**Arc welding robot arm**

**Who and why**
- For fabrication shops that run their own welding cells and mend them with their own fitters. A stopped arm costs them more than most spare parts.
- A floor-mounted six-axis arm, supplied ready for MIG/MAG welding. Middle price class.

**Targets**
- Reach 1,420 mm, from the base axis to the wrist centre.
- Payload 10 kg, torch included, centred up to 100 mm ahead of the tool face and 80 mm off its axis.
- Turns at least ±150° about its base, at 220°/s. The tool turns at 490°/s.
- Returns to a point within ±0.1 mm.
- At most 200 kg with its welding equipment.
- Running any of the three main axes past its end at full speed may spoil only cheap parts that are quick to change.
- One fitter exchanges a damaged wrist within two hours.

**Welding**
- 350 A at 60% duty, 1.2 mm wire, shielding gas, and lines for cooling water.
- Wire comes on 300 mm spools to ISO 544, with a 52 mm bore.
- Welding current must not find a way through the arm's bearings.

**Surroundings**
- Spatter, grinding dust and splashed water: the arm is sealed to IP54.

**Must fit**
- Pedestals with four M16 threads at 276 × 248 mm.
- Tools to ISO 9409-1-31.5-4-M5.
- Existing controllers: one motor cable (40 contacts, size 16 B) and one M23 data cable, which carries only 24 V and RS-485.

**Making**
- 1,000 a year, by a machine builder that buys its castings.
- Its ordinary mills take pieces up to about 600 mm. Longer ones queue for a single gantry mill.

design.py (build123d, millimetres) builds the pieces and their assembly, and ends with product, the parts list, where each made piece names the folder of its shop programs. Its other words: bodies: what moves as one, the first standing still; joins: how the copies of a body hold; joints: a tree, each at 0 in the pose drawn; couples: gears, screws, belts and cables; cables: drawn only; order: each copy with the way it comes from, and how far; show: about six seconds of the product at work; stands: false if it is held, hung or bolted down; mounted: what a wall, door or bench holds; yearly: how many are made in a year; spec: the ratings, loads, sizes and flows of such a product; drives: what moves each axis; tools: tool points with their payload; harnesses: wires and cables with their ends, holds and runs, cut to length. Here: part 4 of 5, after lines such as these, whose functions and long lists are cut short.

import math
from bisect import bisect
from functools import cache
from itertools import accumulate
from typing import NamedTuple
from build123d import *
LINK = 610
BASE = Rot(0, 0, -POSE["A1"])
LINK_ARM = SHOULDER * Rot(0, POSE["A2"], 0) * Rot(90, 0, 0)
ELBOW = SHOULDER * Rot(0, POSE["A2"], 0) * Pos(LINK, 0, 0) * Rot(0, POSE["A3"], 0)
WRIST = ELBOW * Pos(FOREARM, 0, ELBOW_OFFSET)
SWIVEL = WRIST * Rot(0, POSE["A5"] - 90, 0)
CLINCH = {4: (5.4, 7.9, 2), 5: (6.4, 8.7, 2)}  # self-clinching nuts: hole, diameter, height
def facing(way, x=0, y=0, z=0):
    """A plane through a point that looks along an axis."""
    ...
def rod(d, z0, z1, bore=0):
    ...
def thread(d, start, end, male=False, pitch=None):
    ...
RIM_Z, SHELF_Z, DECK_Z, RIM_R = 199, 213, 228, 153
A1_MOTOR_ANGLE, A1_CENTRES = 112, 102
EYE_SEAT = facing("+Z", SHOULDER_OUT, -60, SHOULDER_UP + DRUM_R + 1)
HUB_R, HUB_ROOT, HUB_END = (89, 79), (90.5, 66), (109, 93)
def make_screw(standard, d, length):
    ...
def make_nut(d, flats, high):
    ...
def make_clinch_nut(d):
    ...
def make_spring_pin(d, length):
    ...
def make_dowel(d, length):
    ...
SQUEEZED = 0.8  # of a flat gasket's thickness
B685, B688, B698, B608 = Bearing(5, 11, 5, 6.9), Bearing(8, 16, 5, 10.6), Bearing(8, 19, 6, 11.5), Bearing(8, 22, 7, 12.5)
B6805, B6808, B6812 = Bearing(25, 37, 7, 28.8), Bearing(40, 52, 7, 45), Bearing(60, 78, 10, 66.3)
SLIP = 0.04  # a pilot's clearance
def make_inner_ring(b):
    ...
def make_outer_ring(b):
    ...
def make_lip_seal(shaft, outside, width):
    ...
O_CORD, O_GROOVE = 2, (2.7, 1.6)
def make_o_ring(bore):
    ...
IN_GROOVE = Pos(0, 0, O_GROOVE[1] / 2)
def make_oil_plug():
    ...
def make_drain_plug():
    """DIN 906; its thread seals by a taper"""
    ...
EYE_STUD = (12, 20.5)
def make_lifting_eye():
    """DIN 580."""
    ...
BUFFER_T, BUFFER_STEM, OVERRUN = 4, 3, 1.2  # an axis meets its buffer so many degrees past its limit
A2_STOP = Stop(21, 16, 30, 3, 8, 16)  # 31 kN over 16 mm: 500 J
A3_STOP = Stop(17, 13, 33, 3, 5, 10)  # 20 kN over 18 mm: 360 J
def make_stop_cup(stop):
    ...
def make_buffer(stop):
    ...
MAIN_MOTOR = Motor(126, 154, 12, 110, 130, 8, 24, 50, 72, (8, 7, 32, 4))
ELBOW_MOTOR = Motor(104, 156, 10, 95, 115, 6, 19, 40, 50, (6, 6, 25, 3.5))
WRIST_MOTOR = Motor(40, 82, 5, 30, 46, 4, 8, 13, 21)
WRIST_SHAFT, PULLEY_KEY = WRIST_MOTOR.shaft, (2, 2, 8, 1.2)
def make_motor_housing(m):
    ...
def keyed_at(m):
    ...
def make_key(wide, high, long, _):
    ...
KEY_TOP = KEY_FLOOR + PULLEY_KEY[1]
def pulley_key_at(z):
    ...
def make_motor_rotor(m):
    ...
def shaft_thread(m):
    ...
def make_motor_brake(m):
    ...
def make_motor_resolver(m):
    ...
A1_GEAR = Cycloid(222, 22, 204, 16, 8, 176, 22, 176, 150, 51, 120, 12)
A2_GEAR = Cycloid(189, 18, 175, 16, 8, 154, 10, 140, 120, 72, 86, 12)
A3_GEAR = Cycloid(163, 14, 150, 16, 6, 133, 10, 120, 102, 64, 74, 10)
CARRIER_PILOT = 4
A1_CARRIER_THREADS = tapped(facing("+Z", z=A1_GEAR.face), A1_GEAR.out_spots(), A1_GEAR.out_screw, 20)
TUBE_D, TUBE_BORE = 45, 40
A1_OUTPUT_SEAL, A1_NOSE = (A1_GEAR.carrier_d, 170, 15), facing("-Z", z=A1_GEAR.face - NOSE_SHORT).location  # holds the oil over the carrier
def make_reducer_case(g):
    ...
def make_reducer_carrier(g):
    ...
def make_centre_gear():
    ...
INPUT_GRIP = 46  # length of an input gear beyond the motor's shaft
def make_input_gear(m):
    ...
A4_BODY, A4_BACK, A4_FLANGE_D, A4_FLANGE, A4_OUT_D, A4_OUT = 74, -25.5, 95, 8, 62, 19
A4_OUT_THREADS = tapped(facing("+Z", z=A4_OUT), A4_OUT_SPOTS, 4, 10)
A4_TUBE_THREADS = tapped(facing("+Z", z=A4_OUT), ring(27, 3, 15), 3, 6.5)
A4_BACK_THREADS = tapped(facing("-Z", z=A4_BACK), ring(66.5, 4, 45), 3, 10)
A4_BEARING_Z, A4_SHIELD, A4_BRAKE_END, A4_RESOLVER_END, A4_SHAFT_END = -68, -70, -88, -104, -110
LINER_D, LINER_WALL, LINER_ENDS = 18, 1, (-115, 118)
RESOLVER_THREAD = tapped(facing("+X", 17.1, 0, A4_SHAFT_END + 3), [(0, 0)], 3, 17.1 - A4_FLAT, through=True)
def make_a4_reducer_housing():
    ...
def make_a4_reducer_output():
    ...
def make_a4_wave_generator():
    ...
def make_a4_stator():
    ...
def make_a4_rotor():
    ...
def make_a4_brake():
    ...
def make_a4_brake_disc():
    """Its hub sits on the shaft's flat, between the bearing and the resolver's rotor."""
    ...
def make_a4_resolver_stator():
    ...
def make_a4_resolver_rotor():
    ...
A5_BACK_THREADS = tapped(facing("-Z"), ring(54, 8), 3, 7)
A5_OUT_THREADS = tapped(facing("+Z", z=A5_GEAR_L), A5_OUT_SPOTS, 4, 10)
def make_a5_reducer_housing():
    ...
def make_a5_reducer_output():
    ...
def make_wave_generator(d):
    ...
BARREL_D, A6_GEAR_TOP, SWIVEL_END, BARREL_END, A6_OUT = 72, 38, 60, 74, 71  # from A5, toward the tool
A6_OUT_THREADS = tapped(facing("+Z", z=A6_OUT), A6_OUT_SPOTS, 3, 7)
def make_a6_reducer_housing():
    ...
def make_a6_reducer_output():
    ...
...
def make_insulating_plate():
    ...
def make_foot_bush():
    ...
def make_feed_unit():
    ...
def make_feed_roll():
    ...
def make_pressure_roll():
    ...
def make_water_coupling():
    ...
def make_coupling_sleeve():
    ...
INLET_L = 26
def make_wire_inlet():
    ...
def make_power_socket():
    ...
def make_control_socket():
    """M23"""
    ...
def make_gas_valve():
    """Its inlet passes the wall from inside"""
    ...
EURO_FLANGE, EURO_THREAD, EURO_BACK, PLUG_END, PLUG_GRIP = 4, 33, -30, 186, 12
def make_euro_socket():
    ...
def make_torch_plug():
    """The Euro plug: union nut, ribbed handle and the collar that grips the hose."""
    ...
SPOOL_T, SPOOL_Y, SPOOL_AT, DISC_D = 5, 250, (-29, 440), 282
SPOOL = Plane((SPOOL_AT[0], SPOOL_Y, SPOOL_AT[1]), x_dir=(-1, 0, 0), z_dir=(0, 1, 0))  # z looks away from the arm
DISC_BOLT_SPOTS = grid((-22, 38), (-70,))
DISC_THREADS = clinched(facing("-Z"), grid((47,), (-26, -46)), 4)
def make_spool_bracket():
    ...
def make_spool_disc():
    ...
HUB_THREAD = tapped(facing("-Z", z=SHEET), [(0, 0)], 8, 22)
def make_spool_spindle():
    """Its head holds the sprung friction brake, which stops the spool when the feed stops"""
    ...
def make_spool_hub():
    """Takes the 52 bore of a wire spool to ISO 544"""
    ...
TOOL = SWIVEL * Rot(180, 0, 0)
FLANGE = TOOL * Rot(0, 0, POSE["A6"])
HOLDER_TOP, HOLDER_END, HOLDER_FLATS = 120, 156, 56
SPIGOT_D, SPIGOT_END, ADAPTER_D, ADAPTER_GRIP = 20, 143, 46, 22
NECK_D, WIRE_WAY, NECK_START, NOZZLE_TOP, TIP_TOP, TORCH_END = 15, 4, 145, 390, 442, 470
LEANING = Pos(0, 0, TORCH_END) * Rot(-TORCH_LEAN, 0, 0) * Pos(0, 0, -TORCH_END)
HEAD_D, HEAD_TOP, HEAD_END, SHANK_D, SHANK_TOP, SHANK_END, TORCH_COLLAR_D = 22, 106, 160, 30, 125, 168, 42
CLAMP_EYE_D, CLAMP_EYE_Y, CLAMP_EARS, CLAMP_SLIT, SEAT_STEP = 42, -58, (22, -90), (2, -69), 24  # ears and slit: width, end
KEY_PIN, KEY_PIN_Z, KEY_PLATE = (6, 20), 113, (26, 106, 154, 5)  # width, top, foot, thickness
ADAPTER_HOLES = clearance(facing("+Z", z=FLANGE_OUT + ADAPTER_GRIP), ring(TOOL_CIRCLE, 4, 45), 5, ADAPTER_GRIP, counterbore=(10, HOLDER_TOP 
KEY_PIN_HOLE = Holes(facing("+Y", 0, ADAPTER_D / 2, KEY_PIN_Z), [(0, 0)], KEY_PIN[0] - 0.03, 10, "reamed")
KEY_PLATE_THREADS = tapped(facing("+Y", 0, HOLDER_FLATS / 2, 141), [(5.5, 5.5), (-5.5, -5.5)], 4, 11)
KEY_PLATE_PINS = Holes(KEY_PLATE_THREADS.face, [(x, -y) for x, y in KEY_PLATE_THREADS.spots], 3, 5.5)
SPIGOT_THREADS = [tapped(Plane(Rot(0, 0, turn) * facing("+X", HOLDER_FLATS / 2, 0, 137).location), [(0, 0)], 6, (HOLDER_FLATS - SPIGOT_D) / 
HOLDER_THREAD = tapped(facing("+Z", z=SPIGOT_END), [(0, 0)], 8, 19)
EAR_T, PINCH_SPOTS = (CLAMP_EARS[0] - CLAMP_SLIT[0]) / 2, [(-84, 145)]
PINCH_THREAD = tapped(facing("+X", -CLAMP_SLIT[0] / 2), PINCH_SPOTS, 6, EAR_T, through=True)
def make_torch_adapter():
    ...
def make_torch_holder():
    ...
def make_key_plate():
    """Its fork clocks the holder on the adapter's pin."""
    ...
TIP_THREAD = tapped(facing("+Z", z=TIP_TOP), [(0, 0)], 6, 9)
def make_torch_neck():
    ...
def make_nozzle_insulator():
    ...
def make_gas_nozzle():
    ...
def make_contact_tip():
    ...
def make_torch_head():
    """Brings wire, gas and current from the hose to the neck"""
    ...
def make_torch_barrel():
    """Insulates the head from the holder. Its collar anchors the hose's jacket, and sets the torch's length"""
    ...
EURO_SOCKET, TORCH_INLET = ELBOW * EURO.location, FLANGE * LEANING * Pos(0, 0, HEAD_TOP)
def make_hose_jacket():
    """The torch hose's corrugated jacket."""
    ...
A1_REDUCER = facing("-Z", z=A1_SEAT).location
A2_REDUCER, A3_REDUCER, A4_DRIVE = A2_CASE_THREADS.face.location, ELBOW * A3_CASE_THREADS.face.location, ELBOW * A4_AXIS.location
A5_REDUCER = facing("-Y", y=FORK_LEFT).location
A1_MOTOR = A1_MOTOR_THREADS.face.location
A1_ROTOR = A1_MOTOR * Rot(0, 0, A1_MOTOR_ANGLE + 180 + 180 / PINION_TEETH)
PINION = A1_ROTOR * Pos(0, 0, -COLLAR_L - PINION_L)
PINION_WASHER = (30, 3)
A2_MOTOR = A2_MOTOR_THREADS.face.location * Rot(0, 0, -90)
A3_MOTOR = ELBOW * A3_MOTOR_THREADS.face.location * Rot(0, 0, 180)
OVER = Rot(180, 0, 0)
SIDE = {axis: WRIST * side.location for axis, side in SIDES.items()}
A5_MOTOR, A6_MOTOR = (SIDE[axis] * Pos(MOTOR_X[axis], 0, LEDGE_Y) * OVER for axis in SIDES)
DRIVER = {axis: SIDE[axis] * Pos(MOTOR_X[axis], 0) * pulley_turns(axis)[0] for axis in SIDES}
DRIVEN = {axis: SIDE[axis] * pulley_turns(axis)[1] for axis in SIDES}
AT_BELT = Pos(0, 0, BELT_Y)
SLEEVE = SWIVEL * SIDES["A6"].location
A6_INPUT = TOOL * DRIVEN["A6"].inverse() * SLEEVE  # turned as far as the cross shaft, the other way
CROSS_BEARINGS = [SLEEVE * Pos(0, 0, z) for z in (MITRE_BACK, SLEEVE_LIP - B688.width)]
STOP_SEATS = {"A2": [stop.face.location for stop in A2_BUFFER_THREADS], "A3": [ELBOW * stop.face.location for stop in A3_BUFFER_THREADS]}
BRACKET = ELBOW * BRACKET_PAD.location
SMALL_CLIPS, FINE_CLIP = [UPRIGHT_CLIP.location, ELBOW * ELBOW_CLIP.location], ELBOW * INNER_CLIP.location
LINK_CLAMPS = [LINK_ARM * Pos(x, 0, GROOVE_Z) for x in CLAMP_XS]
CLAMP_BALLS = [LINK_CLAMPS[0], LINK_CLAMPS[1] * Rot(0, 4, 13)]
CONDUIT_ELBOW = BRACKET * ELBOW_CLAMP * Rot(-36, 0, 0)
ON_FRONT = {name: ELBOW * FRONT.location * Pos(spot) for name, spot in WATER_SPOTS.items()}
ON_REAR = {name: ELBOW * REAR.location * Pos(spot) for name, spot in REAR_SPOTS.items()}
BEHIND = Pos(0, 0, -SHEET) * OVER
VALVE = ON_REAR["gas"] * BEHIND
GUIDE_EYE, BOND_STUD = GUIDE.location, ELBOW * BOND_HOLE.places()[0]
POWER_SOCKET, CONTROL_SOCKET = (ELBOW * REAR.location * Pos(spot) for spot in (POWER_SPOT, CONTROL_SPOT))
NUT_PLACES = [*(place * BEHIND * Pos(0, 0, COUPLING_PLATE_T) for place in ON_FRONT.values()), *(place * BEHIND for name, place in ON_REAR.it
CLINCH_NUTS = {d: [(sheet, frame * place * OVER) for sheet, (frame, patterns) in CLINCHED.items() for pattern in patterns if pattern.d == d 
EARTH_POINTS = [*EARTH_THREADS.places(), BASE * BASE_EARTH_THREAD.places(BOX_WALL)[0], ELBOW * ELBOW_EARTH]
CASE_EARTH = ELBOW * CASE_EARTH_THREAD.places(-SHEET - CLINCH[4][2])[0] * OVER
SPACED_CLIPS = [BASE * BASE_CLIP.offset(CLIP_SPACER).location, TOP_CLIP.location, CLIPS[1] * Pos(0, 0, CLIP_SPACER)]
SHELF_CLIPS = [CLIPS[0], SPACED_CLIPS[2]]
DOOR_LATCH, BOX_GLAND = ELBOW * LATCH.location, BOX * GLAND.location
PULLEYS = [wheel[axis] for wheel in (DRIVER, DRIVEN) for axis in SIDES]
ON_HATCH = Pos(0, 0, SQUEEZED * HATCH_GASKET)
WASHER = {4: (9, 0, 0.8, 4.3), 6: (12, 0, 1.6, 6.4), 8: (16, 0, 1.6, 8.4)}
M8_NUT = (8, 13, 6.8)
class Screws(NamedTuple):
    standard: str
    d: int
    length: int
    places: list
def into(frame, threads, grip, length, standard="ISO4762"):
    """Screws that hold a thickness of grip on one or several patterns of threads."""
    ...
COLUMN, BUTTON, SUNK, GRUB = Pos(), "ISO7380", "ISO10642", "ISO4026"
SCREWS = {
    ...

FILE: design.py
    "A2 case screw": into(COLUMN, A2_CASE_THREADS, A2_GEAR.flange, 30),
    "A2 carrier screw": into(LINK_ARM, CARRIER_THREADS[0], A2_GEAR.face + A2_GEAR.spigot, 100),
    "A2 motor screw": into(COLUMN, A2_MOTOR_THREADS, MAIN_MOTOR.flange, 25),
    "A2 gear screw": into(A2_MOTOR, shaft_thread(MAIN_MOTOR), INPUT_GRIP, 60),
    "A2 stop screw": into(COLUMN, A2_BUFFER_THREADS, A2_STOP.floor, A2_STOP.screw_l),
    "A3 stop screw": into(ELBOW, A3_BUFFER_THREADS, A3_STOP.floor, A3_STOP.screw_l),
    "A3 case screw": into(ELBOW, A3_CASE_THREADS, A3_GEAR.flange, 30),
    "A3 carrier screw": into(LINK_ARM, CARRIER_THREADS[1], A3_GEAR.face + A3_GEAR.spigot, 90),
    "A3 motor screw": into(ELBOW, A3_MOTOR_THREADS, ELBOW_MOTOR.flange, 20),
    "A3 gear screw": into(A3_MOTOR, shaft_thread(ELBOW_MOTOR), INPUT_GRIP, 60),
    "A4 case screw": into(ELBOW, A4_THREADS, A4_FLANGE, 16),
    "A4 motor screw": into(A4_DRIVE, A4_BACK_THREADS, A4_CAN_HOLES.depth, 45),
    "A4 brake screw": into(A4_DRIVE, A4_BRAKE_THREADS, A4_SHIELD - A4_RESOLVER_END, 40),
    "Resolver set screw": into(A4_DRIVE, RESOLVER_THREAD, 5 - RESOLVER_THREAD.depth, 5, GRUB),
    "Tube screw": into(A4_DRIVE, A4_TUBE_THREADS, TUBE_FLANGE_T, 10),
    "Hatch screw": into(ELBOW, HATCH_THREADS, SHEET + SQUEEZED * HATCH_GASKET, 10, BUTTON),
    "Service screw": into(WRIST, SERVICE_THREADS, SHEET + SQUEEZED * HATCH_GASKET, 8, BUTTON),
    "Wrist screw": into(A4_DRIVE, A4_OUT_THREADS, WRIST_WALL + WASHER[4][2], 20),
    "A5 case screw": into(WRIST * A5_REDUCER, A5_BACK_THREADS, A5_GEAR_HOLES.depth, 10),
    "A5 motor screw": into(A5_MOTOR, MOTOR_PLATE_THREADS, WRIST_MOTOR.flange, 10),
    "A6 motor screw": into(A6_MOTOR, MOTOR_PLATE_THREADS, WRIST_MOTOR.flange, 10),
    "A5 plate screw": into(WRIST, PLATE_THREADS["A5"], PLATE_T, 10),
    "A6 plate screw": into(WRIST, PLATE_THREADS["A6"], PLATE_T, 10),
    "A5 cover screw": into(WRIST, COVER_THREADS["A5"], COVER_SEAT - BODY_JOINT, 10, BUTTON),
    "A6 cover screw": into(WRIST, COVER_THREADS["A6"], COVER_SEAT - BODY_JOINT, 10, BUTTON),
    "Pulley set screw": Screws(GRUB, 3, 4, [wheel * facing("+X", KEY_TOP + 4, 0, BELT_Y).location for wheel in PULLEYS]),
    "Swivel screw": into(SWIVEL * A5_REDUCER, A5_OUT_THREADS, SWIVEL_HOLES.depth, 40),
    "Sleeve screw": into(SWIVEL, SLEEVE_THREADS, SLEEVE_FLANGE, 8),
    "Trunnion screw": into(WRIST, TRUNNION_THREADS, TRUNNION_HOLES.depth, 8),
    "A6 case screw": into(SWIVEL, A6_GEAR_THREADS, 10, 16),
    "Flange screw": into(FLANGE, A6_OUT_THREADS, FLANGE_HOLES.depth, 10, SUNK),
    "Box screw": into(BASE, BOX_THREADS, BOX_WALL, 16),
    "Lid screw": into(BOX, LID_THREADS, SQUEEZED * LID_GASKET + LID_GRIP, 20),
    "Board screw": into(BOX, BOARD_THREADS, BOARD_T, 8, BUTTON),
    "Motor socket screw": into(BOX, MOTOR_SOCKET_THREADS, 4, 12),
    "Data socket screw": into(BOX, DATA_SOCKET_THREADS, 3, 10),
    "Clip screw": Screws("ISO4762", 6, 12, [clip * Pos(0, CLIP_SCREW, 2) for clip in (CLIPS[0], *SMALL_CLIPS, FINE_CLIP)]),
    "Long clip screw": Screws("ISO4762", 6, 35, [clip * Pos(0, CLIP_SCREW, 2) for clip in SPACED_CLIPS]),
    "Earth screw": Screws("ISO4762", 5, 16, [place * Pos(0, 0, 1) for place in EARTH_POINTS]),
    "Link clamp screw": into(LINK_ARM, CLAMP_THREADS, CLAMP_H + WASHER[6][2], 40),
    "Bracket screw": into(ELBOW, BRACKET_THREADS, BRACKET_T, 10, BUTTON),
    "Elbow clamp screw": Screws("ISO4762", 6, 70, [BRACKET * place for place in BRACKET_CLAMP_HOLES.places(WASHER[6][2])]),
    "Mount screw": into(ELBOW, FEEDER_THREADS, SPACER_L + MOUNT_HOLES.depth + WASHER[6][2], 40, BUTTON),
    "Feed unit screw": into(ELBOW, MOUNT_THREADS[0], SHEET + INSULATOR_T + FEED_FOOT + FOOT_BUSH[2], 30),
    "Tray screw": into(ELBOW, MOUNT_THREADS[1], SHEET, 16),
    "Feeder wall screw": into(ELBOW, WALL_THREADS, SKIN, 8, BUTTON),
    "Feeder roof screw": into(ELBOW, ROOF_THREADS, SKIN, 8, BUTTON),
    "Feeder earth screw": into(ELBOW, CASE_EARTH_THREAD, 0, 12, BUTTON),
    "Bond stud": Screws("ISO4762", 8, 25, [BOND_STUD * BEHIND]),
    "Feeder front screw": into(ELBOW, FRONT_THREADS, SHEET, 8, BUTTON),
    "Mount edge screw": into(ELBOW, MOUNT_EDGE_THREADS, SHEET, 8, BUTTON),
    "Hinge screw": into(ELBOW, HINGE_THREADS, TORQUE_HINGE_T + 0.2, 10, SUNK),
    "Latch screw": into(DOOR_LATCH, LATCH_THREAD, 0, 8, BUTTON),
    "Euro socket screw": into(ELBOW, EURO_THREADS, EURO_FLANGE, 10, BUTTON),
    "Spool bracket screw": into(COLUMN, SPOOL_THREADS, SPOOL_T, 20),
    "Disc bolt": Screws("ISO4762", 8, 16, [SPOOL.location * Pos(*spot, -SPOOL_T) * OVER for spot in DISC_BOLT_SPOTS]),
    "Disc screw": into(SPOOL.location, DISC_THREADS, SPOOL_T, 10, BUTTON),
    "Hub screw": into(SPOOL.location, HUB_THREAD, SPOOL_T + SHEET, 25, BUTTON),
    "Adapter screw": Screws("ISO4762", 5, 30, [FLANGE * place for place in ADAPTER_HOLES.places()]),
    "Key plate screw": into(FLANGE, KEY_PLATE_THREADS, KEY_PLATE[3], 12, SUNK),
    "Holder screw": into(FLANGE, HOLDER_THREAD, HOLDER_END - SPIGOT_END, 30),
    "Holder set screw": into(FLANGE, SPIGOT_THREADS, 16 + (SPIGOT_D - SLIP - HOLDER_FLATS) / 2, 16, GRUB),
    "Pinch screw": into(FLANGE, PINCH_THREAD, EAR_T + CLAMP_SLIT[0], 25),
}


def screws(name):
    return [place * make_screw(*SCREWS[name][:3]) for place in SCREWS[name].places]


if __name__ == "__main__":
    assembly = Compound(children=[
        BASE * make_base(),  # Base-1
        BASE * Pos(0, 0, SHELF_TOP - CARRIER_PILOT - A1_SEAL_DEPTH) * make_lip_seal(*A1_SEAL),  # A1 shaft seal-1
        BASE * UNDER_CARRIER.location * IN_GROOVE * make_o_ring(CARRIER_RING),  # A1 carrier O-ring-1
        BASE * OIL_DRAIN_THREAD.places()[0] * make_drain_plug(),  # Drain plug-1
        *screws("A1 carrier screw"),  # A1 carrier screw
        SPACED_CLIPS[1] * make_cable_clip(CLIP_SIZES["Wide cable clip"]),  # Wide cable clip-1
        *[place * Pos(0, CLIP_SCREW) * rod(14, -CLIP_SPACER, 0, 6.4) for place in SPACED_CLIPS],  # Clip spacer
        *screws("Long clip screw"),  # Long clip screw
        *[place * make_cable_clip(CLIP_SIZES["Cable clip"]) for place in (*SHELF_CLIPS, SPACED_CLIPS[0])],  # Cable clip
        FINE_CLIP * make_cable_clip(CLIP_SIZES["Fine cable clip"], SMALL_RISE),  # Fine cable clip-1
        *[place * make_cable_clip(CLIP_SIZES["Small cable clip"], SMALL_RISE) for place in SMALL_CLIPS],  # Small cable clip
        *screws("Clip screw"),  # Clip screw
        BOX * make_connection_box(),  # Connection box-1
        LID * make_box_lid(),  # Box lid-1
        BOX * Pos(0, 0, BOX_DEPTH) * make_lid_gasket(),  # Lid gasket-1
        BOX_GLAND * make_cable_gland(),  # Cable gland-1
        BOX_GLAND * rod(*GLAND_SEAL),  # Gland seal-1
        BOX_GLAND * make_gland_cap(),  # Gland cap-1
        BOX_GLAND * Pos(0, 0, -BOX_WALL) * OVER * make_nut(GLAND_D, 41, 7),  # Gland nut-1
        *[place * make_clinch_nut(4) for _, place in CLINCH_NUTS[4]],  # M4 clinch nut
        *[place * make_clinch_nut(5) for _, place in CLINCH_NUTS[5]],  # M5 clinch nut
        BOX * Pos(*CONVERTER_AT, BOARD_Z) * make_resolver_converter_board(),  # Resolver converter board-1
        BOX * Pos(*MEMORY_AT, BOARD_Z) * make_memory_board(),  # Memory board-1
        BOX * MOTOR_SOCKET.location * make_motor_socket(),  # Motor socket-1
        BOX * DATA_SOCKET.location * make_data_socket(),  # Data socket-1
        *screws("Box screw"),  # Box screw
        *screws("Lid screw"),  # Lid screw
        *screws("Board screw"),  # Board screw
        *screws("Motor socket screw"),  # Motor socket screw
        *screws("Data socket screw"),  # Data socket screw

        COLUMN * make_column(),  # Column-1
        A1_REDUCER * make_reducer_case(A1_GEAR),  # A1 reducer case-1
        BASE * A1_REDUCER * make_reducer_carrier(A1_GEAR),  # A1 reducer carrier-1
        A1_REDUCER * A1_NOSE * make_lip_seal(*A1_OUTPUT_SEAL),  # A1 output seal-1
        Rot(0, 0, A1_MOTOR_ANGLE) * A1_REDUCER * make_centre_gear(),  # A1 centre gear-1
        Pos(0, 0, CENTRE_BEARING_Z) * make_inner_ring(B6812),  # Centre bearing inner ring-1
        Pos(0, 0, CENTRE_BEARING_Z) * make_outer_ring(B6812),  # Centre bearing outer ring-1
        A1_REDUCER * IN_GROOVE * make_o_ring(A1_GEAR.spigot_d + 2),  # A1 case O-ring-1
        Pos(0, 0, DECK_Z - 2) * make_a1_cable_tube(),  # A1 cable tube-1
        *[facing(out, z=DECK_Z - 2 + z).location * make_cable_bush(TUBE_BORE) for out, z in (("-Z", -TUBE_L), ("+Z", TUBE_TOP))],  # Tube bush
        BASE * STOP_PIN_HOLE.places()[0] * make_a1_stop_pin(),  # A1 stop pin-1
        BASE * STOP_PIN_HOLE.places()[0] * rod(STOP_SLEEVE_D, *STOP_TIP, STOP_TIP_D + SLIP),  # A1 buffer-1
        *[place * make_motor_housing(MAIN_MOTOR) for place in (A1_MOTOR, A2_MOTOR)],  # Main motor stator
        *[place * make_motor_brake(MAIN_MOTOR) for place in (A1_MOTOR, A2_MOTOR)],  # Main motor brake
        *[place * make_motor_resolver(MAIN_MOTOR) for place in (A1_MOTOR, A2_MOTOR)],  # Main motor resolver
        *[place * make_motor_rotor(MAIN_MOTOR) for place in (A1_ROTOR, A2_MOTOR)],  # Main motor rotor
        *[place * keyed_at(MAIN_MOTOR) * make_key(*MAIN_MOTOR.key) for place in (A1_ROTOR, A2_MOTOR)],  # Main motor key
        *[place * IN_GROOVE * make_o_ring(MAIN_MOTOR.pilot + 2) for place in (A1_MOTOR, A2_MOTOR)],  # Main motor O-ring
        PINION * make_a1_pinion(),  # A1 pinion-1
        PINION * OVER * rod(PINION_WASHER[0], 0, PINION_WASHER[1], 8.4),  # Pinion washer-1
        *screws("A1 case screw"),  # A1 case screw
        *screws("A1 motor screw"),  # A1 motor screw
        *screws("A1 pinion screw"),  # A1 pinion screw
        EYE_SEAT.location * make_lifting_eye(),  # Lifting eye-1
        *[place * rod(10, 0, 1, 5.3) for place in EARTH_POINTS],  # Earth lock washer
        *screws("Earth screw"),  # Earth screw

        A2_REDUCER * make_reducer_case(A2_GEAR),  # A2 reducer case-1
        LINK_ARM * Pos(0, 0, A2_SEAT) * make_reducer_carrier(A2_GEAR),  # A2 reducer carrier-1
        A2_MOTOR * make_input_gear(MAIN_MOTOR),  # A2 input gear-1
        A2_REDUCER * IN_GROOVE * make_o_ring(A2_GEAR.spigot_d + 2),  # A2 case O-ring-1
        *screws("A2 stop screw"),  # A2 stop screw
        *[place * make_stop_cup(A2_STOP) for place in STOP_SEATS["A2"]],  # A2 stop cup
        *[place * make_buffer(A2_STOP) for place in STOP_SEATS["A2"]],  # A2 buffer
        LINK_ARM * make_link_arm(),  # Link arm-1
        LINK_ARM * Pos(0, 0, HUB_END[0] + 1) * make_lip_seal(*MAIN_SEALS[0]),  # A2 shaft seal-1
        LINK_ARM * Pos(LINK, 0, HUB_END[1] + 1) * make_lip_seal(*MAIN_SEALS[1]),  # A3 shaft seal-1
        *[frame * place * make_oil_plug() for frame, plugs in zip((LINK_ARM, LINK_ARM, COLUMN), (*PLUG_THREADS, A1_FILL_THREAD)) for place in plugs.places()],  # Oil plug
        *[place * make_link_clamp() for place in LINK_CLAMPS],  # Link conduit clamp
        *[place * make_clamp_ball() for place in CLAMP_BALLS],  # Clamp ball
        *screws("A2 case screw"),  # A2 case screw
        *screws("A2 carrier screw"),  # A2 carrier screw
        *screws("A2 motor screw"),  # A2 motor screw
        *screws("A2 gear screw"),  # A2 gear screw
        *[LINK_ARM * place * rod(*WASHER[6]) for place in CLAMP_THREADS.places(CLAMP_H)],  # Link clamp washer
        *screws("Link clamp screw"),  # Link clamp screw

        ELBOW * make_elbow_housing(),  # Elbow housing-1
        A3_REDUCER * make_reducer_case(A3_GEAR),  # A3 reducer case-1
        LINK_ARM * Pos(LINK, 0, A3_SEAT) * make_reducer_carrier(A3_GEAR),  # A3 reducer carrier-1
        A3_MOTOR * make_input_gear(ELBOW_MOTOR),  # A3 input gear-1
        A3_REDUCER * IN_GROOVE * make_o_ring(A3_GEAR.spigot_d + 2),  # A3 case O-ring-1
        A3_MOTOR * make_motor_housing(ELBOW_MOTOR),  # A3 motor stator-1
        A3_MOTOR * make_motor_brake(ELBOW_MOTOR),  # A3 motor brake-1
        A3_MOTOR * make_motor_resolver(ELBOW_MOTOR),  # A3 motor resolver-1
        A3_MOTOR * make_motor_rotor(ELBOW_MOTOR),  # A3 motor rotor-1
        A3_MOTOR * keyed_at(ELBOW_MOTOR) * make_key(*ELBOW_MOTOR.key),  # A3 motor key-1
        A3_MOTOR * IN_GROOVE * make_o_ring(ELBOW_MOTOR.pilot + 2),  # A3 motor O-ring-1
        *screws("A3 stop screw"),  # A3 stop screw
        *[place * make_stop_cup(A3_STOP) for place in STOP_SEATS["A3"]],  # A3 stop cup
        *[place * make_buffer(A3_STOP) for place in STOP_SEATS["A3"]],  # Buffer
        ELBOW * HATCH.location * make_hatch_gasket(),  # Hatch gasket-1
        ELBOW * HATCH.location * ON_HATCH * make_hatch_cover(),  # Hatch cover-1
        BRACKET * make_conduit_bracket(),  # Conduit bracket-1
        BRACKET * ELBOW_CLAMP * make_elbow_clamp(),  # Elbow conduit clamp-1
        CONDUIT_ELBOW * make_conduit_elbow(),  # Conduit elbow-1
        ELBOW * CABLE_HOLE.places(BRACKET_T)[0] * make_cable_bush(CABLE_HOLE.d, ELBOW_BUNDLE),  # Cable bush-1
        *[BRACKET * place * OVER * make_nut(6, 10, 5.2) for place in BRACKET_CLAMP_HOLES.places(-BRACKET_T - 2 * CLAMP_H)],  # Elbow clamp nut
        *[BRACKET * place * rod(*WASHER[6]) for place in BRACKET_CLAMP_HOLES.places()],  # Elbow clamp washer
        *screws("A3 case screw"),  # A3 case screw
        *screws("A3 carrier screw"),  # A3 carrier screw
        *screws("A3 motor screw"),  # A3 motor screw
        *screws("A3 gear screw"),  # A3 gear screw
        *screws("Hatch screw"),  # Hatch screw
        *screws("Bracket screw"),  # Bracket screw
        *screws("Elbow clamp screw"),  # Elbow clamp screw

        A4_DRIVE * make_a4_reducer_housing(),  # A4 reducer housing-1
        A4_DRIVE * make_a4_reducer_output(),  # A4 reducer output-1
        A4_DRIVE * make_a4_wave_generator(),  # A4 wave generator-1
        A4_DRIVE * make_a4_motor_housing(),  # A4 motor housing-1
        A4_DRIVE * make_a4_rotor_shaft(),  # A4 rotor shaft-1
        A4_DRIVE * make_a4_stator(),  # A4 motor stator-1
        A4_DRIVE * make_a4_rotor(),  # A4 motor rotor-1
        A4_DRIVE * Pos(0, 0, A4_BEARING_Z) * make_inner_ring(B6805),  # A4 bearing inner ring-1
        A4_DRIVE * Pos(0, 0, A4_BEARING_Z) * make_outer_ring(B6805),  # A4 bearing outer ring-1
        A4_DRIVE * make_a4_brake(),  # A4 brake-1
        A4_DRIVE * make_a4_brake_disc(),  # A4 brake disc-1
        A4_DRIVE * make_a4_resolver_stator(),  # A4 resolver stator-1
        A4_DRIVE * make_a4_resolver_rotor(),  # A4 resolver rotor-1
        A4_DRIVE * make_a4_cable_tube(),  # A4 cable tube-1
        A4_DRIVE * make_tube_flange(),  # Tube flange-1
        A4_DRIVE * Pos(0, 0, LINER_ENDS[1]) * make_cable_grip(),  # Cable grip-1
        *[A4_DRIVE * Pos(0, 0, LINER_ENDS[1] + z) * make_grip_tie() for z in (-5, 5)],  # Grip tie
        A4_DRIVE * Pos(0, 0, LINER_ENDS[0]) * OVER * make_edge_ring(),  # Edge ring-1
        *screws("A4 case screw"),  # A4 case screw
        *screws("A4 motor screw"),  # A4 motor screw
        *screws("A4 brake screw"),  # A4 brake screw
        *screws("Resolver set screw"),  # Resolver set screw
        *screws("Tube screw"),  # Tube screw

        WRIST * make_wrist_body(),  # Wrist body-1
        WRIST * CROTCH_FLOOR.location * make_fork_cap(),  # Fork cap-1
        *[WRIST * turn * CROTCH_FLOOR.location * make_a5_buffer() for turn in (Pos(), OVER)],  # A5 stop buffer
        WRIST * SERVICE.location * make_service_gasket(),  # Service gasket-1
        WRIST * SERVICE.location * ON_HATCH * make_service_cover(),  # Service cover-1
        *[SIDE[axis] * Pos(0, 0, BODY_JOINT) * make_cover_gasket() for axis in SIDES],  # Cover gasket
        *[WRIST * turn * make_wrist_cover() for turn in (OVER, Pos())],  # Wrist cover
        *[place * make_motor_plate() for place in (A5_MOTOR, A6_MOTOR)],  # Motor plate
        *[place * make_motor_housing(WRIST_MOTOR) for place in (A5_MOTOR, A6_MOTOR)],  # Wrist motor stator
        *[place * make_motor_brake(WRIST_MOTOR) for place in (A5_MOTOR, A6_MOTOR)],  # Wrist motor brake
        *[place * make_motor_resolver(WRIST_MOTOR) for place in (A5_MOTOR, A6_MOTOR)],  # Wrist motor resolver
        *[DRIVER[axis] * Pos(0, 0, LEDGE_Y) * OVER * make_motor_rotor(WRIST_MOTOR) for axis in SIDES],  # Wrist motor rotor

        *[DRIVER[axis] * AT_BELT * make_pulley(0) for axis in SIDES],  # Motor pulley
        *[DRIVEN[axis] * AT_BELT * make_pulley(1) for axis in SIDES],  # Driven pulley
        *[wheel * pulley_key_at(SHAFT_END - PULLEY_KEY[2] / 2) * make_key(*PULLEY_KEY) for wheel in PULLEYS],  # Pulley key
        SIDE["A5"] * AT_BELT * make_belt("A5"),  # A5 belt-1
        SIDE["A6"] * AT_BELT * make_belt("A6"),  # A6 belt-1
        WRIST * A5_REDUCER * make_a5_reducer_housing(),  # A5 reducer housing-1
        SWIVEL * A5_REDUCER * make_a5_reducer_output(),  # A5 reducer output-1
        DRIVEN["A5"] * Pos(0, 0, FORK_LEFT) * OVER * make_wave_generator(44),  # A5 wave generator-1
        DRIVEN["A5"] * make_a5_input_shaft(),  # A5 input shaft-1
        SIDE["A5"] * make_centring_bush(),  # Centring bush-1
        SIDE["A5"] * Pos(0, 0, PILOT_Y) * make_inner_ring(B685),  # Pilot bearing inner ring-1
        SIDE["A5"] * Pos(0, 0, PILOT_Y) * make_outer_ring(B685),  # Pilot bearing outer ring-1
        *[place * make_inner_ring(B688) for place in (SIDE["A5"] * Pos(0, 0, FORK_LEFT - 2), *CROSS_BEARINGS)],  # Shaft bearing inner ring
        *[place * make_outer_ring(B688) for place in (SIDE["A5"] * Pos(0, 0, FORK_LEFT - 2), *CROSS_BEARINGS)],  # Shaft bearing outer ring
        SIDE["A6"] * make_trunnion(),  # Trunnion-1
        SLEEVE * Pos(0, 0, SUPPORT_Y) * make_inner_ring(B6808),  # Trunnion bearing inner ring-1
        SLEEVE * Pos(0, 0, SUPPORT_Y) * make_outer_ring(B6808),  # Trunnion bearing outer ring-1
        *screws("Wrist screw"),  # Wrist screw
        *[A4_DRIVE * place * rod(*WASHER[4]) for place in A4_OUT_THREADS.places(WRIST_WALL)],  # Wrist washer
        *screws("Service screw"),  # Service screw
        *screws("A5 case screw"),  # A5 case screw
        *screws("A5 motor screw"),  # A5 motor screw
        *screws("A6 motor screw"),  # A6 motor screw
        *screws("A5 plate screw"),  # A5 plate screw
        *screws("A6 plate screw"),  # A6 plate screw
        *screws("A5 cover screw"),  # A5 cover screw
        *screws("A6 cover screw"),  # A6 cover screw
        *screws("Pulley set screw"),  # Pulley set screw
        *screws("Trunnion screw"),  # Trunnion screw

        SWIVEL * make_swivel_housing(),  # Swivel housing-1
        SLEEVE * make_bearing_sleeve(),  # Bearing sleeve-1
        SLEEVE * Pos(0, 0, MITRE_BACK + B688.width) * rod(10, 0, SLEEVE_LIP - MITRE_BACK - 2 * B688.width, B688.bore + 0.1),  # Bearing spacer-1
        DRIVEN["A6"] * make_a6_cross_shaft(),  # A6 cross shaft-1
        *[place * make_mitre_gear() for place in (DRIVEN["A6"], A6_INPUT)],  # Mitre gear
        *[place * CROSS_PIN_AT.offset(CROSS_PIN[1] / 2).location * make_spring_pin(*CROSS_PIN) for place in (DRIVEN["A6"], A6_INPUT)],  # Cross pin
        A6_INPUT * make_a6_input_shaft(),  # A6 input shaft-1
        TOOL * Pos(0, 0, A6_BEARING_TOP) * make_inner_ring(B608),  # A6 bearing inner ring-1
        TOOL * Pos(0, 0, A6_BEARING_TOP) * make_outer_ring(B608),  # A6 bearing outer ring-1
        TOOL * Pos(0, 0, MITRE_BACK) * make_inner_ring(B698),  # Mitre bearing inner ring-1
        TOOL * Pos(0, 0, MITRE_BACK) * make_outer_ring(B698),  # Mitre bearing outer ring-1
        TOOL * make_a6_reducer_housing(),  # A6 reducer housing-1
        FLANGE * make_a6_reducer_output(),  # A6 reducer output-1
        A6_INPUT * Pos(0, 0, A6_GEAR_TOP) * make_wave_generator(38),  # A6 wave generator-1
        FLANGE * make_tool_flange(),  # Tool flange-1
        *screws("Swivel screw"),  # Swivel screw
        *screws("Sleeve screw"),  # Sleeve screw
        *screws("A6 case screw"),  # A6 case screw
        *screws("Flange screw"),  # Flange screw

        FLANGE * TOOL_PIN_HOLE.places(-TOOL_PIN_HOLE.depth)[0] * make_dowel(5, 10),  # Flange pin-1
        FLANGE * make_torch_adapter(),  # Torch adapter-1
        FLANGE * KEY_PIN_HOLE.places(-KEY_PIN_HOLE.depth)[0] * make_dowel(*KEY_PIN),  # Key pin-1
        FLANGE * make_torch_holder(),  # Torch holder-1
        FLANGE * KEY_PLATE_THREADS.face.location * make_key_plate(),  # Key plate-1
        *[FLANGE * place * make_spring_pin(KEY_PLATE_PINS.d, 10) for place in KEY_PLATE_PINS.places(KEY_PLATE[3])],  # Key plate pin
        FLANGE * LEANING * make_torch_neck(),  # Torch neck-1
        FLANGE * LEANING * make_contact_tip(),  # Contact tip-1
        FLANGE * LEANING * make_nozzle_insulator(),  # Nozzle insulator-1
        FLANGE * LEANING * make_gas_nozzle(),  # Gas nozzle-1
        FLANGE * LEANING * make_torch_head(),  # Torch head-1
        FLANGE * LEANING * make_torch_barrel(),  # Torch barrel-1
        *screws("Adapter screw"),  # Adapter screw
        *screws("Key plate screw"),  # Key plate screw
        *screws("Holder screw"),  # Holder screw
        *screws("Holder set screw"),  # Holder set screw
        *screws("Pinch screw"),  # Pinch screw

        *[ELBOW * place * rod(16, 0, SPACER_L, 6.4) for place in FEEDER_THREADS.places()],  # Mount spacer
        ELBOW * make_feeder_mount(),  # Feeder mount-1
        *[ELBOW * place * rod(*WASHER[6]) for place in MOUNT_HOLES.places()],  # Mount washer
        ELBOW * make_feeder_tray(),  # Feeder tray-1
        ELBOW * MOUNT_EDGE_THREADS.face.location * make_tray_rail(),  # Tray rail-1
        ELBOW * make_coupling_plate(),  # Coupling plate-1
        ELBOW * make_feeder_cover(),  # Feeder cover-1
        ELBOW * make_feeder_side_panel(),  # Feeder side panel-1
        *[ELBOW * place * make_torque_hinge_fixed_leaf() for place in DOOR_HINGES],  # Fixed hinge leaf
        *[ELBOW * place * make_torque_hinge_moving_leaf() for place in DOOR_HINGES],  # Moving hinge leaf
        *[ELBOW * place * make_torque_hinge_pin() for place in DOOR_HINGES],  # Hinge pin
        DOOR_LATCH * make_latch_housing(),  # Latch housing-1
        DOOR_LATCH * Pos(0, 0, -SKIN) * OVER * make_nut(LATCH_D, 22, 4),  # Latch nut-1
        DOOR_LATCH * make_latch_wing(),  # Latch wing-1
        DOOR_LATCH * make_latch_tongue(),  # Latch tongue-1
        CASE_EARTH * make_nut(4, 7, 3.2),  # Feeder earth nut-1
        ELBOW * make_insulating_plate(),  # Insulating plate-1
        *[ELBOW * place * make_foot_bush() for place in INSULATOR_HOLES.places(FEED_FOOT)],  # Insulating bush
        ON_REAR["wire"] * rod(GUIDE_TUBE_D, FEEDER_REAR - GUIDE_TUBE_END, INLET_L - 6, 2),  # Wire guide tube-1
        *[ELBOW * place * make_rubber_foot() for place in FOOT_THREADS.places()],  # Feeder foot
        ELBOW * make_feed_unit(),  # Feed unit-1
        ELBOW * ROLL.location * make_feed_roll(),  # Feed roll-1
        ELBOW * PRESSURE_ROLL.location * make_pressure_roll(),  # Pressure roll-1
        ELBOW * EURO.location * make_euro_socket(),  # Euro socket-1
        EURO_SOCKET * make_torch_plug(),  # Torch plug-1
        make_hose_jacket(),  # Hose jacket-1
        *[wall[name] * make_water_coupling() for name in WATER_SPOTS for wall in (ON_FRONT, ON_REAR)],  # Water coupling
        *[wall["blue"] * make_coupling_sleeve() for wall in (ON_FRONT, ON_REAR)],  # Blue coupling sleeve
        *[wall["red"] * make_coupling_sleeve() for wall in (ON_FRONT, ON_REAR)],  # Red coupling sleeve
        *[place * make_wire_inlet() for place in (ON_REAR["wire"], GUIDE_EYE)],  # Liner fitting
        POWER_SOCKET * make_power_socket(),  # Welding current socket-1
        POWER_SOCKET * BEHIND * make_nut(POWER_NECK, 36, 10),  # Socket nut-1
        CONTROL_SOCKET * make_control_socket(),  # Control socket-1
        CONTROL_SOCKET * BEHIND * make_nut(CONTROL_NECK, 30, 10),  # Control socket nut-1
        BOND_STUD * rod(15, 0, 1, 8.4),  # Bond lock washer-1
        *[BOND_STUD * Pos(0, 0, 1 + z) * make_nut(*M8_NUT) for z in (0, M8_NUT[2] + WASHER[8][2])],  # Bond nut
        BOND_STUD * Pos(0, 0, 1 + M8_NUT[2]) * rod(*WASHER[8]),  # Bond washer-1
        VALVE * make_gas_valve(),  # Gas valve-1
        *[place * make_nut(BULKHEAD, 18, 6) for place in (*NUT_PLACES, GUIDE_EYE * Pos(0, 0, -SPOOL_T) * OVER)],  # Panel nut
        *screws("Mount screw"),  # Mount screw
        *screws("Feed unit screw"),  # Feed unit screw
        *screws("Tray screw"),  # Tray screw
        *screws("Feeder wall screw"),  # Feeder wall screw
        *screws("Feeder roof screw"),  # Feeder roof screw
        *screws("Feeder earth screw"),  # Feeder earth screw
        *screws("Bond stud"),  # Bond stud
        *screws("Feeder front screw"),  # Feeder front screw
        *screws("Mount edge screw"),  # Mount edge screw
        *screws("Hinge screw"),  # Hinge screw
        *screws("Latch screw"),  # Latch screw
        *screws("Euro socket screw"),  # Euro socket screw

        COLUMN * make_spool_bracket(),  # Spool bracket-1
        SPOOL.location * make_spool_disc(),  # Spool disc-1
        SPOOL.location * make_spool_spindle(),  # Spool spindle-1
        SPOOL.location * make_spool_hub(),  # Spool hub-1
        *[SPOOL.location * Pos(*spot, SHEET) * make_nut(*M8_NUT) for spot in DISC_BOLT_SPOTS],  # Disc nut
        *screws("Spool bracket screw"),  # Spool bracket screw
        *screws("Disc bolt"),  # Disc bolt
        *screws("Disc screw"),  # Disc screw
        *screws("Hub screw"),  # Hub screw
    ])


# ---------------------------------------------------------------- Pieces
ORANGE, BLACK, ANTHRACITE, RED = "#e8782a paint", "#18181a paint", "#34373c paint", "#e8442c paint"
IRON, A356, DC01, C45 = "ductile iron", "aluminium A356", "steel DC01", "steel C45"  # the A356 castings come from the foundry hardened to T6


def made(name, material, finish):
    return {name: {"folder": name.lower().replace(" ", "_"), "material": material, "finish": finish}}


def bought(what, material, finish, grams, *threads):
    return {"bought": what, "material": material, "finish": finish, "grams": grams, **({"threads": list(threads)} if threads else {})}


def stud(d, length, pitch=None):
    return thread(d, (0, 0, 0), (0, 0, -length), True, pitch)


def servo(name, m, what, grams):
    return {f"{name} stator": bought(what, "aluminium", BLACK, grams[0]), f"{name} rotor": bought(what, "steel", "steel", grams[1], *(shaft_thread(m).threads() if m.key else ())),
            f"{name} brake": bought(what, "steel", "zinc steel", grams[2]), f"{name} resolver": bought(what, "steel", "copper", grams[3])}


def o_ring(bore):
    return {"bought": f"ORING {bore}x{O_CORD}", "material": "rubber NBR"}


def lip_seal(size, grams):
    return bought("rotary shaft seal {} x {} x {}, type A, NBR".format(*size), "rubber NBR", "black rubber", grams)


A1_UNIT = "hollow cycloidal reducer, size 50, ratio 32.5, 490 N m, with main bearings, seat and ground track for an output seal, and centre and input gear case-hardened and ground to ISO 1328 grade 5"
A2_UNIT = "cycloidal reducer, size 70, ratio 121, 680 N m, with main bearings and input gear"
A3_UNIT = "cycloidal reducer, size 30, ratio 105, 300 N m, with main bearings and input gear"
A4_UNIT = "hollow strain wave reducer, size 20, ratio 80, with crossed roller bearing"
A5_UNIT = "flat strain wave reducer, size 20, ratio 80, with crossed roller bearing, and a pilot bearing for the input shaft"
A6_UNIT = "cup strain wave reducer, size 17, ratio 50, with crossed roller bearing"
A4_MOTOR_UNIT, A4_BRAKE_UNIT, A4_RESOLVER_UNIT = "frameless servo motor 60 x 18, 400 V, 0.65 N m", "hollow spring-applied brake 24 V, 1.2 N m", "hollow shaft resolver, size 21, with socket"
FEED_UNIT, COUPLING = "two-roll wire feed unit with worm gear motor 24 V 60 W and encoder", "quick coupling DN 5 for cooling water, M12 x 1 bulkhead"
HOSE_UNIT = "Euro torch plug with kink guard and flexible corrugated hose jacket"
TORCH, CURRENT_SOCKET = "straight MIG/MAG robot torch, 350 A at 60% duty, with insulated shank and outer tube", "insulated welding cable panel socket 70-95, 400 A, with nut"
HINGE_UNIT, LATCH_UNIT = "torque hinge 40 x 40, left, 0.8 N m, for M4", "quarter-turn wing latch with spring detent, for a 19 x 16 cut-out"
CLAMP_UNIT, HUB_UNIT = f"saddle clamp with ball insert for {CONDUIT_D:.0f} mm corrugated conduit", "spool hub 51 mm with friction brake and retainer"
GLAND_UNIT = "cable gland M32 x 1.5 with slit multi-hole seal, nylon"
PAINTED_OVER = ("A2 case screw", "A3 case screw")  # these, and the other orange bought parts, are painted with the assembled arm
# These are bought with a patch of thread lock. The reducers' screws are of class 12.9, and hold by their preload
LOCKED = ("A1 pinion screw", "A2 gear screw", "A3 gear screw", "Pulley set screw", "Bracket screw", "Spool bracket screw", "Disc bolt", "Hub screw", "Link clamp screw", "Elbow clamp screw",
          "Mount screw", "A5 plate screw", "A6 plate screw", "Holder screw", "Holder set screw", "Feeder wall screw", "Feeder roof screw", "Feeder earth screw",
          "Resolver set screw", "Tube screw", "Wrist screw", "A3 case screw", "Feed unit screw", "Hinge screw", "Latch screw", "Feeder front screw", "A2 stop screw", "A3 stop screw", "Pinch screw")
NECK_THREAD, HEAD_THREAD = stud(BULKHEAD, BULKHEAD_L, 1), thread(NECK_D, (0, 0, HEAD_END), (0, 0, NECK_START), pitch=1)

PIECES = {
    **made("Base", IRON, BLACK), **made("Column", IRON, ORANGE), **made("Link arm", IRON, ORANGE),
    **made("Elbow housing", A356, ORANGE), **made("Wrist body", A356, ORANGE), **made("Swivel housing", A356, ORANGE), **made("Wrist cover", A356, ORANGE),
    **made("A1 cable tube", C45, "blackened steel"), **made("A1 stop pin", "alloy steel 42CrMo4", "blackened steel"),
    **made("A4 motor housing", "aluminium 6061-T6", "aluminium"), **made("A4 rotor shaft", C45, "steel"), **made("A4 cable tube", "stainless steel 304", "stainless steel"),
    **made("Hatch cover", DC01, ORANGE), **made("Fork cap", "aluminium 6061-T6", ORANGE), **made("Motor plate", "mild steel S235", "zinc steel"),
    **made("Trunnion", C45, "steel"), **made("Bearing sleeve", C45, "steel"), **made("Tool flange", C45, "steel"),
    **made("A5 input shaft", C45, "steel"), **made("A6 cross shaft", C45, "steel"), **made("A6 input shaft", C45, "steel"),
    **made("Connection box", A356, BLACK), **made("Box lid", A356, BLACK), **made("Lid gasket", "rubber", "black rubber"), **made("Conduit bracket", DC01, "zinc steel"),
    **made("Resolver converter board", "FR4", "green plastic"), **made("Memory board", "FR4", "green plastic"),
    **made("Feeder mount", "phenolic laminate", "black plastic"), **made("Feeder tray", DC01, ANTHRACITE), **made("Feeder cover", DC01, ANTHRACITE), **made("Feeder side panel", DC01, RED),
    **made("Spool bracket", "mild steel S235", BLACK), **made("Spool disc", DC01, BLACK),
    **made("Torch adapter", "aluminium 6061-T6", "aluminium"), **made("Torch holder", "aluminium 6061-T6", "aluminium"), **made("Key plate", "stainless steel 304", "stainless steel"),
    **made("Tube flange", "stainless steel 304", "stainless steel"), **made("Centring bush", C45, "steel"), **made("Service cover", DC01, ORANGE), **made("A5 stop buffer", "TPE", "black plastic"),
    **made("Hatch gasket", "rubber", "black rubber"), **made("Service gasket", "rubber", "black rubber"), **made("Cover gasket", "rubber", "black rubber"),
    **made("Insulating plate", "phenolic laminate", "brown plastic"),
    **made("A2 stop cup", "aluminium 6063-T6", "aluminium"), **made("A3 stop cup", "aluminium 6063-T6", ORANGE),
    **made("Tray rail", DC01, ANTHRACITE), **made("Coupling plate", "mild steel S235", "zinc steel"),

    **servo("Main motor", MAIN_MOTOR, "AC servo motor 400 V 2 kW, 7 N m, with 24 V brake 12 N m, resolver and shaft oil seal", (5200, 2200, 1100, 200)),
    **servo("A3 motor", ELBOW_MOTOR, "AC servo motor 400 V 1 kW, 3.2 N m, with 24 V brake 5 N m, resolver and shaft oil seal", (3100, 1150, 650, 150)),
    **servo("Wrist motor", WRIST_MOTOR, "AC servo motor 400 V 150 W, 0.4 N m, with 24 V brake 0.5 N m and resolver", (480, 120, 55, 20)),
    "A1 reducer case": bought(A1_UNIT, "steel", "steel", 5800), "A1 centre gear": bought(A1_UNIT, "steel", "steel", 1800), "A1 pinion": bought(A1_UNIT, "steel", "steel", 320),
    "A1 reducer carrier": bought(A1_UNIT, "steel", "steel", 7600, *A1_CARRIER_THREADS.threads()),
    "A2 reducer case": bought(A2_UNIT, "steel", ORANGE, 4400), "A2 reducer carrier": bought(A2_UNIT, "steel", "steel", 5400), "A2 input gear": bought(A2_UNIT, "steel", "steel", 330),
    "A3 reducer case": bought(A3_UNIT, "steel", ORANGE, 2800), "A3 reducer carrier": bought(A3_UNIT, "steel", "steel", 3200), "A3 input gear": bought(A3_UNIT, "steel", "steel", 320),
    "A4 reducer housing": bought(A4_UNIT, "steel", "steel", 950, *A4_BACK_THREADS.threads()), "A4 wave generator": bought(A4_UNIT, "steel", "steel", 90),
    "A4 reducer output": bought(A4_UNIT, "steel", "steel", 330, *A4_OUT_THREADS.threads(), *A4_TUBE_THREADS.threads()),
    "A5 reducer housing": bought(A5_UNIT, "steel", "steel", 400, *A5_BACK_THREADS.threads()), "A5 wave generator": bought(A5_UNIT, "steel", "steel", 80),
    "A5 reducer output": bought(A5_UNIT, "steel", "steel", 170, *A5_OUT_THREADS.threads()), **{f"Pilot bearing {ring} ring": bought(A5_UNIT, "steel", "steel", 1) for ring in ("inner", "outer")},
    "A6 reducer housing": bought(A6_UNIT, "steel", ORANGE, 350), "A6 wave generator": bought(A6_UNIT, "steel", "steel", 55),
    "A6 reducer output": bought(A6_UNIT, "steel", "steel", 150, *A6_OUT_THREADS.threads()),
    "A4 motor stator": bought(A4_MOTOR_UNIT, "steel", "copper", 230), "A4 motor rotor": bought(A4_MOTOR_UNIT, "steel", "steel", 80),
    "A4 brake": bought(A4_BRAKE_UNIT, "steel", "zinc steel", 210), "A4 brake disc": bought(A4_BRAKE_UNIT, "steel", "steel", 40),
    "A4 resolver stator": bought(A4_RESOLVER_UNIT, "steel", "blackened steel", 130), "A4 resolver rotor": bought(A4_RESOLVER_UNIT, "steel", "steel", 55, *RESOLVER_THREAD.threads()),
    "Mitre gear": bought(f"hardened mitre gear, module 1, {MITRE_TEETH} teeth, bore {MITRE_BORE} with cross hole", "steel", "steel", 8),
    "Cross pin": bought("slotted spring pin ISO 8752 {} x {}, heavy duty, 2.82 kN".format(*CROSS_PIN), "spring steel", "blackened steel", 0.15),
    **{name: bought(f"timing pulley HTD 3M, {count} teeth, bore {WRIST_SHAFT} with keyway", "aluminium", "aluminium", grams, thread(3, (KEY_TOP + 0.2, 0, 0), (r - 1, 0, 0)))
       for name, count, r, grams in zip(("Motor pulley", "Driven pulley"), PULLEY_TEETH, PULLEY_R, (8, 14))},
    **{f"{axis} belt": bought(f"timing belt HTD 3M, 3 mm pitch, {count * BELT_PITCH} long, {BELT_W} wide", "rubber CR", "black rubber", 7) for axis, count in BELT_TEETH.items()},
    **{f"{name} bearing {ring} ring": bought("shielded ball bearing {}-2Z, {} x {} x {}, radial play C3".format(number, *b), "steel", "steel", grams)  # both rings are tight
       for name, number, b, *masses in (("A4", 6805, B6805, 8, 14), ("A6", 608, B608, 3.5, 8.5), ("Mitre", 698, B698, 2.2, 5)) for ring, grams in zip(("inner", "outer"), masses)},
    **{f"Shaft bearing {ring} ring": bought("sealed ball bearing 688-2RS, 8 x 16 x 5, radial play C3", "steel", "steel", grams) for ring, grams in (("inner", 1.3), ("outer", 2.7))},
    **{f"Trunnion bearing {ring} ring": bought("sealed thin section ball bearing 6808-2RS, 40 x 52 x 7", "steel", "steel", grams) for ring, grams in (("inner", 13), ("outer", 20))},
    **{f"Centre bearing {ring} ring": bought("thin section ball bearing 6812, 60 x 78 x 10, radial play C3", "steel", "steel", grams) for ring, grams in (("inner", 49), ("outer", 54))},
    "A1 shaft seal": lip_seal(A1_SEAL, 18), "A1 output seal": lip_seal(A1_OUTPUT_SEAL, 100), "A2 shaft seal": lip_seal(MAIN_SEALS[0], 85), "A3 shaft seal": lip_seal(MAIN_SEALS[1], 72),
    "A1 case O-ring": o_ring(A1_GEAR.spigot_d + 2), "A2 case O-ring": o_ring(A2_GEAR.spigot_d + 2), "A3 case O-ring": o_ring(A3_GEAR.spigot_d + 2),
    "A1 carrier O-ring": o_ring(CARRIER_RING), "Main motor O-ring": o_ring(MAIN_MOTOR.pilot + 2), "A3 motor O-ring": o_ring(ELBOW_MOTOR.pilot + 2),
    **{f"{name} key": bought("parallel key DIN6885 A {} x {} x {}".format(*m.key), C45, "steel", grams) for name, m, grams in (("Main motor", MAIN_MOTOR, 13), ("A3 motor", ELBOW_MOTOR, 7))},
    "Bearing spacer": bought("spacer sleeve 8 x 10 x 12", "steel", "steel", 2.6),
    "Pulley key": bought("parallel key DIN6885 A {} x {} x {}".format(*PULLEY_KEY), C45, "steel", 0.24),
    "Key plate pin": bought("slotted spring pin ISO 8752 3 x 10", "spring steel", "blackened steel", 0.35),
    "Pinion washer": bought("shaft end washer 8.4 x {} x {}".format(*PINION_WASHER), "steel", "blackened steel", 15),
    "Flange pin": {"bought": "ISO2338 5x10"}, "Key pin": {"bought": "ISO2338 {}x{}".format(*KEY_PIN)},
    "A1 buffer": bought(f"polyurethane tube {STOP_TIP_D} x {STOP_SLEEVE_D}, 92 Shore A, cut to length", "polyurethane", "black plastic", 1.5),
    **{name: bought(f"push-in buffer {stop.d - 1} x {BUFFER_T} for a {stop.bore} mm hole, polyurethane 92 Shore A", "polyurethane", finish, grams)
       for name, stop, finish, grams in (("A2 buffer", A2_STOP, "black plastic", 2.2), ("Buffer", A3_STOP, ORANGE, 1.4))},
    "Oil plug": bought("screw plug DIN908 M14 x 1.5 with sealing ring", "steel", ORANGE, 19, stud(14, 12)),
    "Drain plug": bought("taper screw plug DIN906 M14 x 1.5 with thread sealant", "steel", "zinc steel", 9, stud(14, 10)),
    "Lifting eye": bought("eye bolt DIN580 M12, 340 kg, steel C15E", "steel", ORANGE, 163, stud(*EYE_STUD)),
    **{name: bought(f"rubber-lined P-clip DIN3016, {d} mm", "steel", "zinc steel", 16) for name, d in CLIP_SIZES.items()},
    "Cable grip": bought(f"slit end grommet for an {LINER_D} mm tube", "rubber NBR", "black rubber", 7),
    "Grip tie": {**bought("cable tie 3.6 x 140, nylon, 180 N", "PA66", "black plastic", 0.7), "flexible": True},
    "Edge ring": bought(f"end grommet for an {LINER_D} mm tube", "rubber NBR", "black rubber", 1),
    "Cable gland": bought(GLAND_UNIT, "PA6", "grey plastic", 13, stud(GLAND_D, GLAND_STUD, 1.5), thread(GLAND_D, (0, 0, 10), (0, 0, 20), True, 1.5)),
    "Gland seal": bought(GLAND_UNIT, "rubber NBR", "black rubber", 9),
    "Gland cap": bought(GLAND_UNIT, "PA6", "grey plastic", 8, thread(GLAND_D, (0, 0, 12), (0, 0, 22), pitch=1.5)), "Gland nut": bought(GLAND_UNIT, "PA6", "grey plastic", 6, thread(GLAND_D, (0, 0, 0), (0, 0, 7), pitch=1.5)),
    "Clip spacer": bought(f"spacer sleeve 6.4 x 14 x {CLIP_SPACER}", "aluminium", "aluminium", 8),
    **{f"M{d} clinch nut": {"bought": f"CLINCH M{d}"} for d in CLINCH},
    "Link conduit clamp": bought(CLAMP_UNIT, "PA6-GF30", "black plastic", 45), "Clamp ball": bought(CLAMP_UNIT, "PA6", "black plastic", 14),
    "Elbow conduit clamp": bought(f"block clamp for a {FITTING_D} mm neck", "PA6-GF30", "black plastic", 90),  # clamps, balls and elbow are two halves each
    "Conduit elbow": bought(f"hinged 90 degree elbow for {CONDUIT_D:.0f} mm corrugated conduit", "PA6", "black plastic", 60),
    "Cable bush": bought(f"slit sealing grommet for a {CABLE_HOLE.d} mm hole, IP54", "rubber NBR", "black rubber", 4),
    "Tube bush": bought(f"push-in cable bush for a {TUBE_BORE} mm hole", "rubber NBR", "black rubber", 5),
    "Earth lock washer": bought("serrated lock washer DIN6798 A 5.3, which bites through the paint", "spring steel", "zinc steel", 0.3),
    "Mount washer": {"bought": "ISO7089 M6"}, "Elbow clamp washer": {"bought": "ISO7089 M6"}, "Link clamp washer": {"bought": "ISO7089 M6"},
    "Wrist washer": {"bought": "ISO7089 M4 captive on its screw", "material": "steel", "finish": "zinc steel"},  # 300 HV
    "Feeder earth nut": {"bought": "ISO4032 M4"}, "Elbow clamp nut": {"bought": "ISO4032 M6"}, "Disc nut": {"bought": "ISO4032 M8"},
    "Panel nut": {"bought": f"ISO4035 M{BULKHEAD}x1"},
    "Motor socket": bought("heavy-duty panel socket, size 16 B, 40 contacts 500 V 16 A and a leading earth contact at each end", "aluminium", "grey paint", 260),
    "Data socket": bought("M23 flange socket, 9 contacts", "brass", "nickel", 55),
    "Torch neck": bought(TORCH, "brass", "brass", 330, *TIP_THREAD.threads(), {**HEAD_THREAD, "male": True}), "Torch head": bought(TORCH, "copper", "copper", 155, HEAD_THREAD),
    "Torch barrel": bought(TORCH, "phenolic laminate", "black plastic", 48),
    "Nozzle insulator": bought(TORCH, "phenolic laminate", "brown plastic", 3),
    "Gas nozzle": bought("push-on gas nozzle 19 x 80", "copper", "copper", 50),
    "Contact tip": bought("contact tip M6 for 1.2 mm wire", "copper", "copper", 12, thread(6, (0, 0, TIP_TOP), (0, 0, TIP_TOP - 7), True)),
    "Hose jacket": bought(HOSE_UNIT, "PA6", "black plastic", 190),
    "Torch plug": bought(HOSE_UNIT, "PA6", "black plastic", 260, thread(EURO_THREAD, (0, 0, 8), (0, 0, 23), pitch=2)),  # only its union nut turns
    "Euro socket": bought("Euro torch socket with insulating flange", "brass", "black plastic", 210, thread(EURO_THREAD, (0, 0, 8), (0, 0, 22), True, 2)),
    "Feed unit": bought(FEED_UNIT, "aluminium", "aluminium", 2030), "Feed roll": bought(FEED_UNIT, "steel", "steel", 110),
    "Pressure roll": bought(FEED_UNIT, "steel", "steel", 70),
    "Water coupling": bought(COUPLING, "brass", "brass", 55, NECK_THREAD),
    "Blue coupling sleeve": bought(COUPLING, "PA6", "#1c3fc4 plastic", 3), "Red coupling sleeve": bought(COUPLING, "PA6", "#c8281e plastic", 3),
    "Liner fitting": bought("wire liner fitting, M12 x 1 bulkhead", "PA6", "black plastic", 12, NECK_THREAD),
    "Welding current socket": bought(CURRENT_SOCKET, "brass", "black plastic", 130, stud(POWER_NECK, BULKHEAD_L, 1.5)),
    "Socket nut": bought(CURRENT_SOCKET, "PA6-GF30", "black plastic", 9, thread(POWER_NECK, (0, 0, 0), (0, 0, 10), pitch=1.5)),
    "Control socket": bought("M23 power panel socket, 3 contacts and a leading earth contact of 28 A, 4 contacts of 8 A", "brass", "nickel", 60, stud(CONTROL_NECK, BULKHEAD_L, 1.5)),
    "Control socket nut": {"bought": f"ISO4035 M{CONTROL_NECK}x1.5"}, "Bond nut": {"bought": "ISO4032 M8"}, "Bond washer": {"bought": "ISO7089 M8"},
    "Bond lock washer": bought("serrated lock washer DIN6798 A 8.4, which bites through the paint", "spring steel", "zinc steel", 0.8),
    "Gas valve": bought("2/2 solenoid valve for shielding gas, 24 V 5 W", "brass", "black plastic", 140, NECK_THREAD),
    "Feeder foot": bought("rubber foot 24 x 28 with M5 stud", "rubber", "black rubber", 16, stud(5, 8)),
    "Fixed hinge leaf": bought(HINGE_UNIT, "zinc die-cast", BLACK, 32.5), "Moving hinge leaf": bought(HINGE_UNIT, "zinc die-cast", BLACK, 26.6),
    "Hinge pin": bought(HINGE_UNIT, "stainless steel 303", "stainless steel", 6),
    "Latch housing": bought(LATCH_UNIT, "zinc", "chrome", 22, stud(LATCH_D, LATCH_L, 1)), "Latch nut": bought(LATCH_UNIT, "steel", "zinc steel", 4, thread(LATCH_D, (0, 0, 0), (0, 0, 4), pitch=1)),
    "Latch wing": bought(LATCH_UNIT, "zinc", BLACK, 30, *LATCH_THREAD.threads()), "Latch tongue": bought(LATCH_UNIT, "steel", "zinc steel", 11),
    "Insulating bush": bought("insulating shoulder bush for M6, {} x {}".format(*FOOT_BUSH), "PA6-GF30", "black plastic", 1),
    "Wire guide tube": bought(f"PTFE wire liner {GUIDE_TUBE_D} x 2, cut to length", "PTFE", "white plastic", 7),
    "Mount spacer": bought(f"spacer sleeve 6.4 x 16 x {SPACER_L}", "aluminium", ORANGE, 9),
    "Spool spindle": bought(HUB_UNIT, "steel", "zinc steel", 420, *HUB_THREAD.threads()), "Spool hub": bought(HUB_UNIT, "PA6-GF30", "black plastic", 260),
    **{name: {"bought": f"{s.standard} M{s.d}x{s.length}" + " with thread lock" * (name in LOCKED), "finish": ORANGE if name in PAINTED_OVER else "zinc steel"} for name, s in SCREWS.items()},
}


# ---------------------------------------------------------------- Bodies, joints and drives
def copies(*names):
    """Copies by name: "Buffer-2", "Buffer-2,3", a set of screws, or the only copy of a piece."""
    found = []
    for name in names:
        piece, _, numbers = name.rpartition("-")
        if name[0] == "@":
            found.append(name)
        elif piece and numbers[0].isdigit():
            found += [f"{piece}-{k}" for k in numbers.split(",")]
        else:
            found += [f"{name}-{k + 1}" for k in range(len(SCREWS[name].places) if name in SCREWS else 1)]
    return found


def at(frame, x=0, y=0, z=0):
    return [round(v, 3) for v in (frame * Pos(x, y, z)).position]


def way(frame, x=0, y=0, z=0):
    return [round(v, 6) for v in ((frame * Pos(x, y, z)).position - frame.position).normalized()]


def nuts_in(sheet):
    """The clinch nuts of a piece, and the side from which each is pressed in."""
    return {f"M{d} clinch nut-{k + 1}": way(place, z=1) for d, nuts in CLINCH_NUTS.items() for k, (piece, place) in enumerate(nuts) if piece == sheet}


def fixed_part(motor, k=1):
    return [f"{motor} {part}-{k}" for part in ("stator", "brake", "resolver")]


BODIES = {
    "base": copies("Base"),
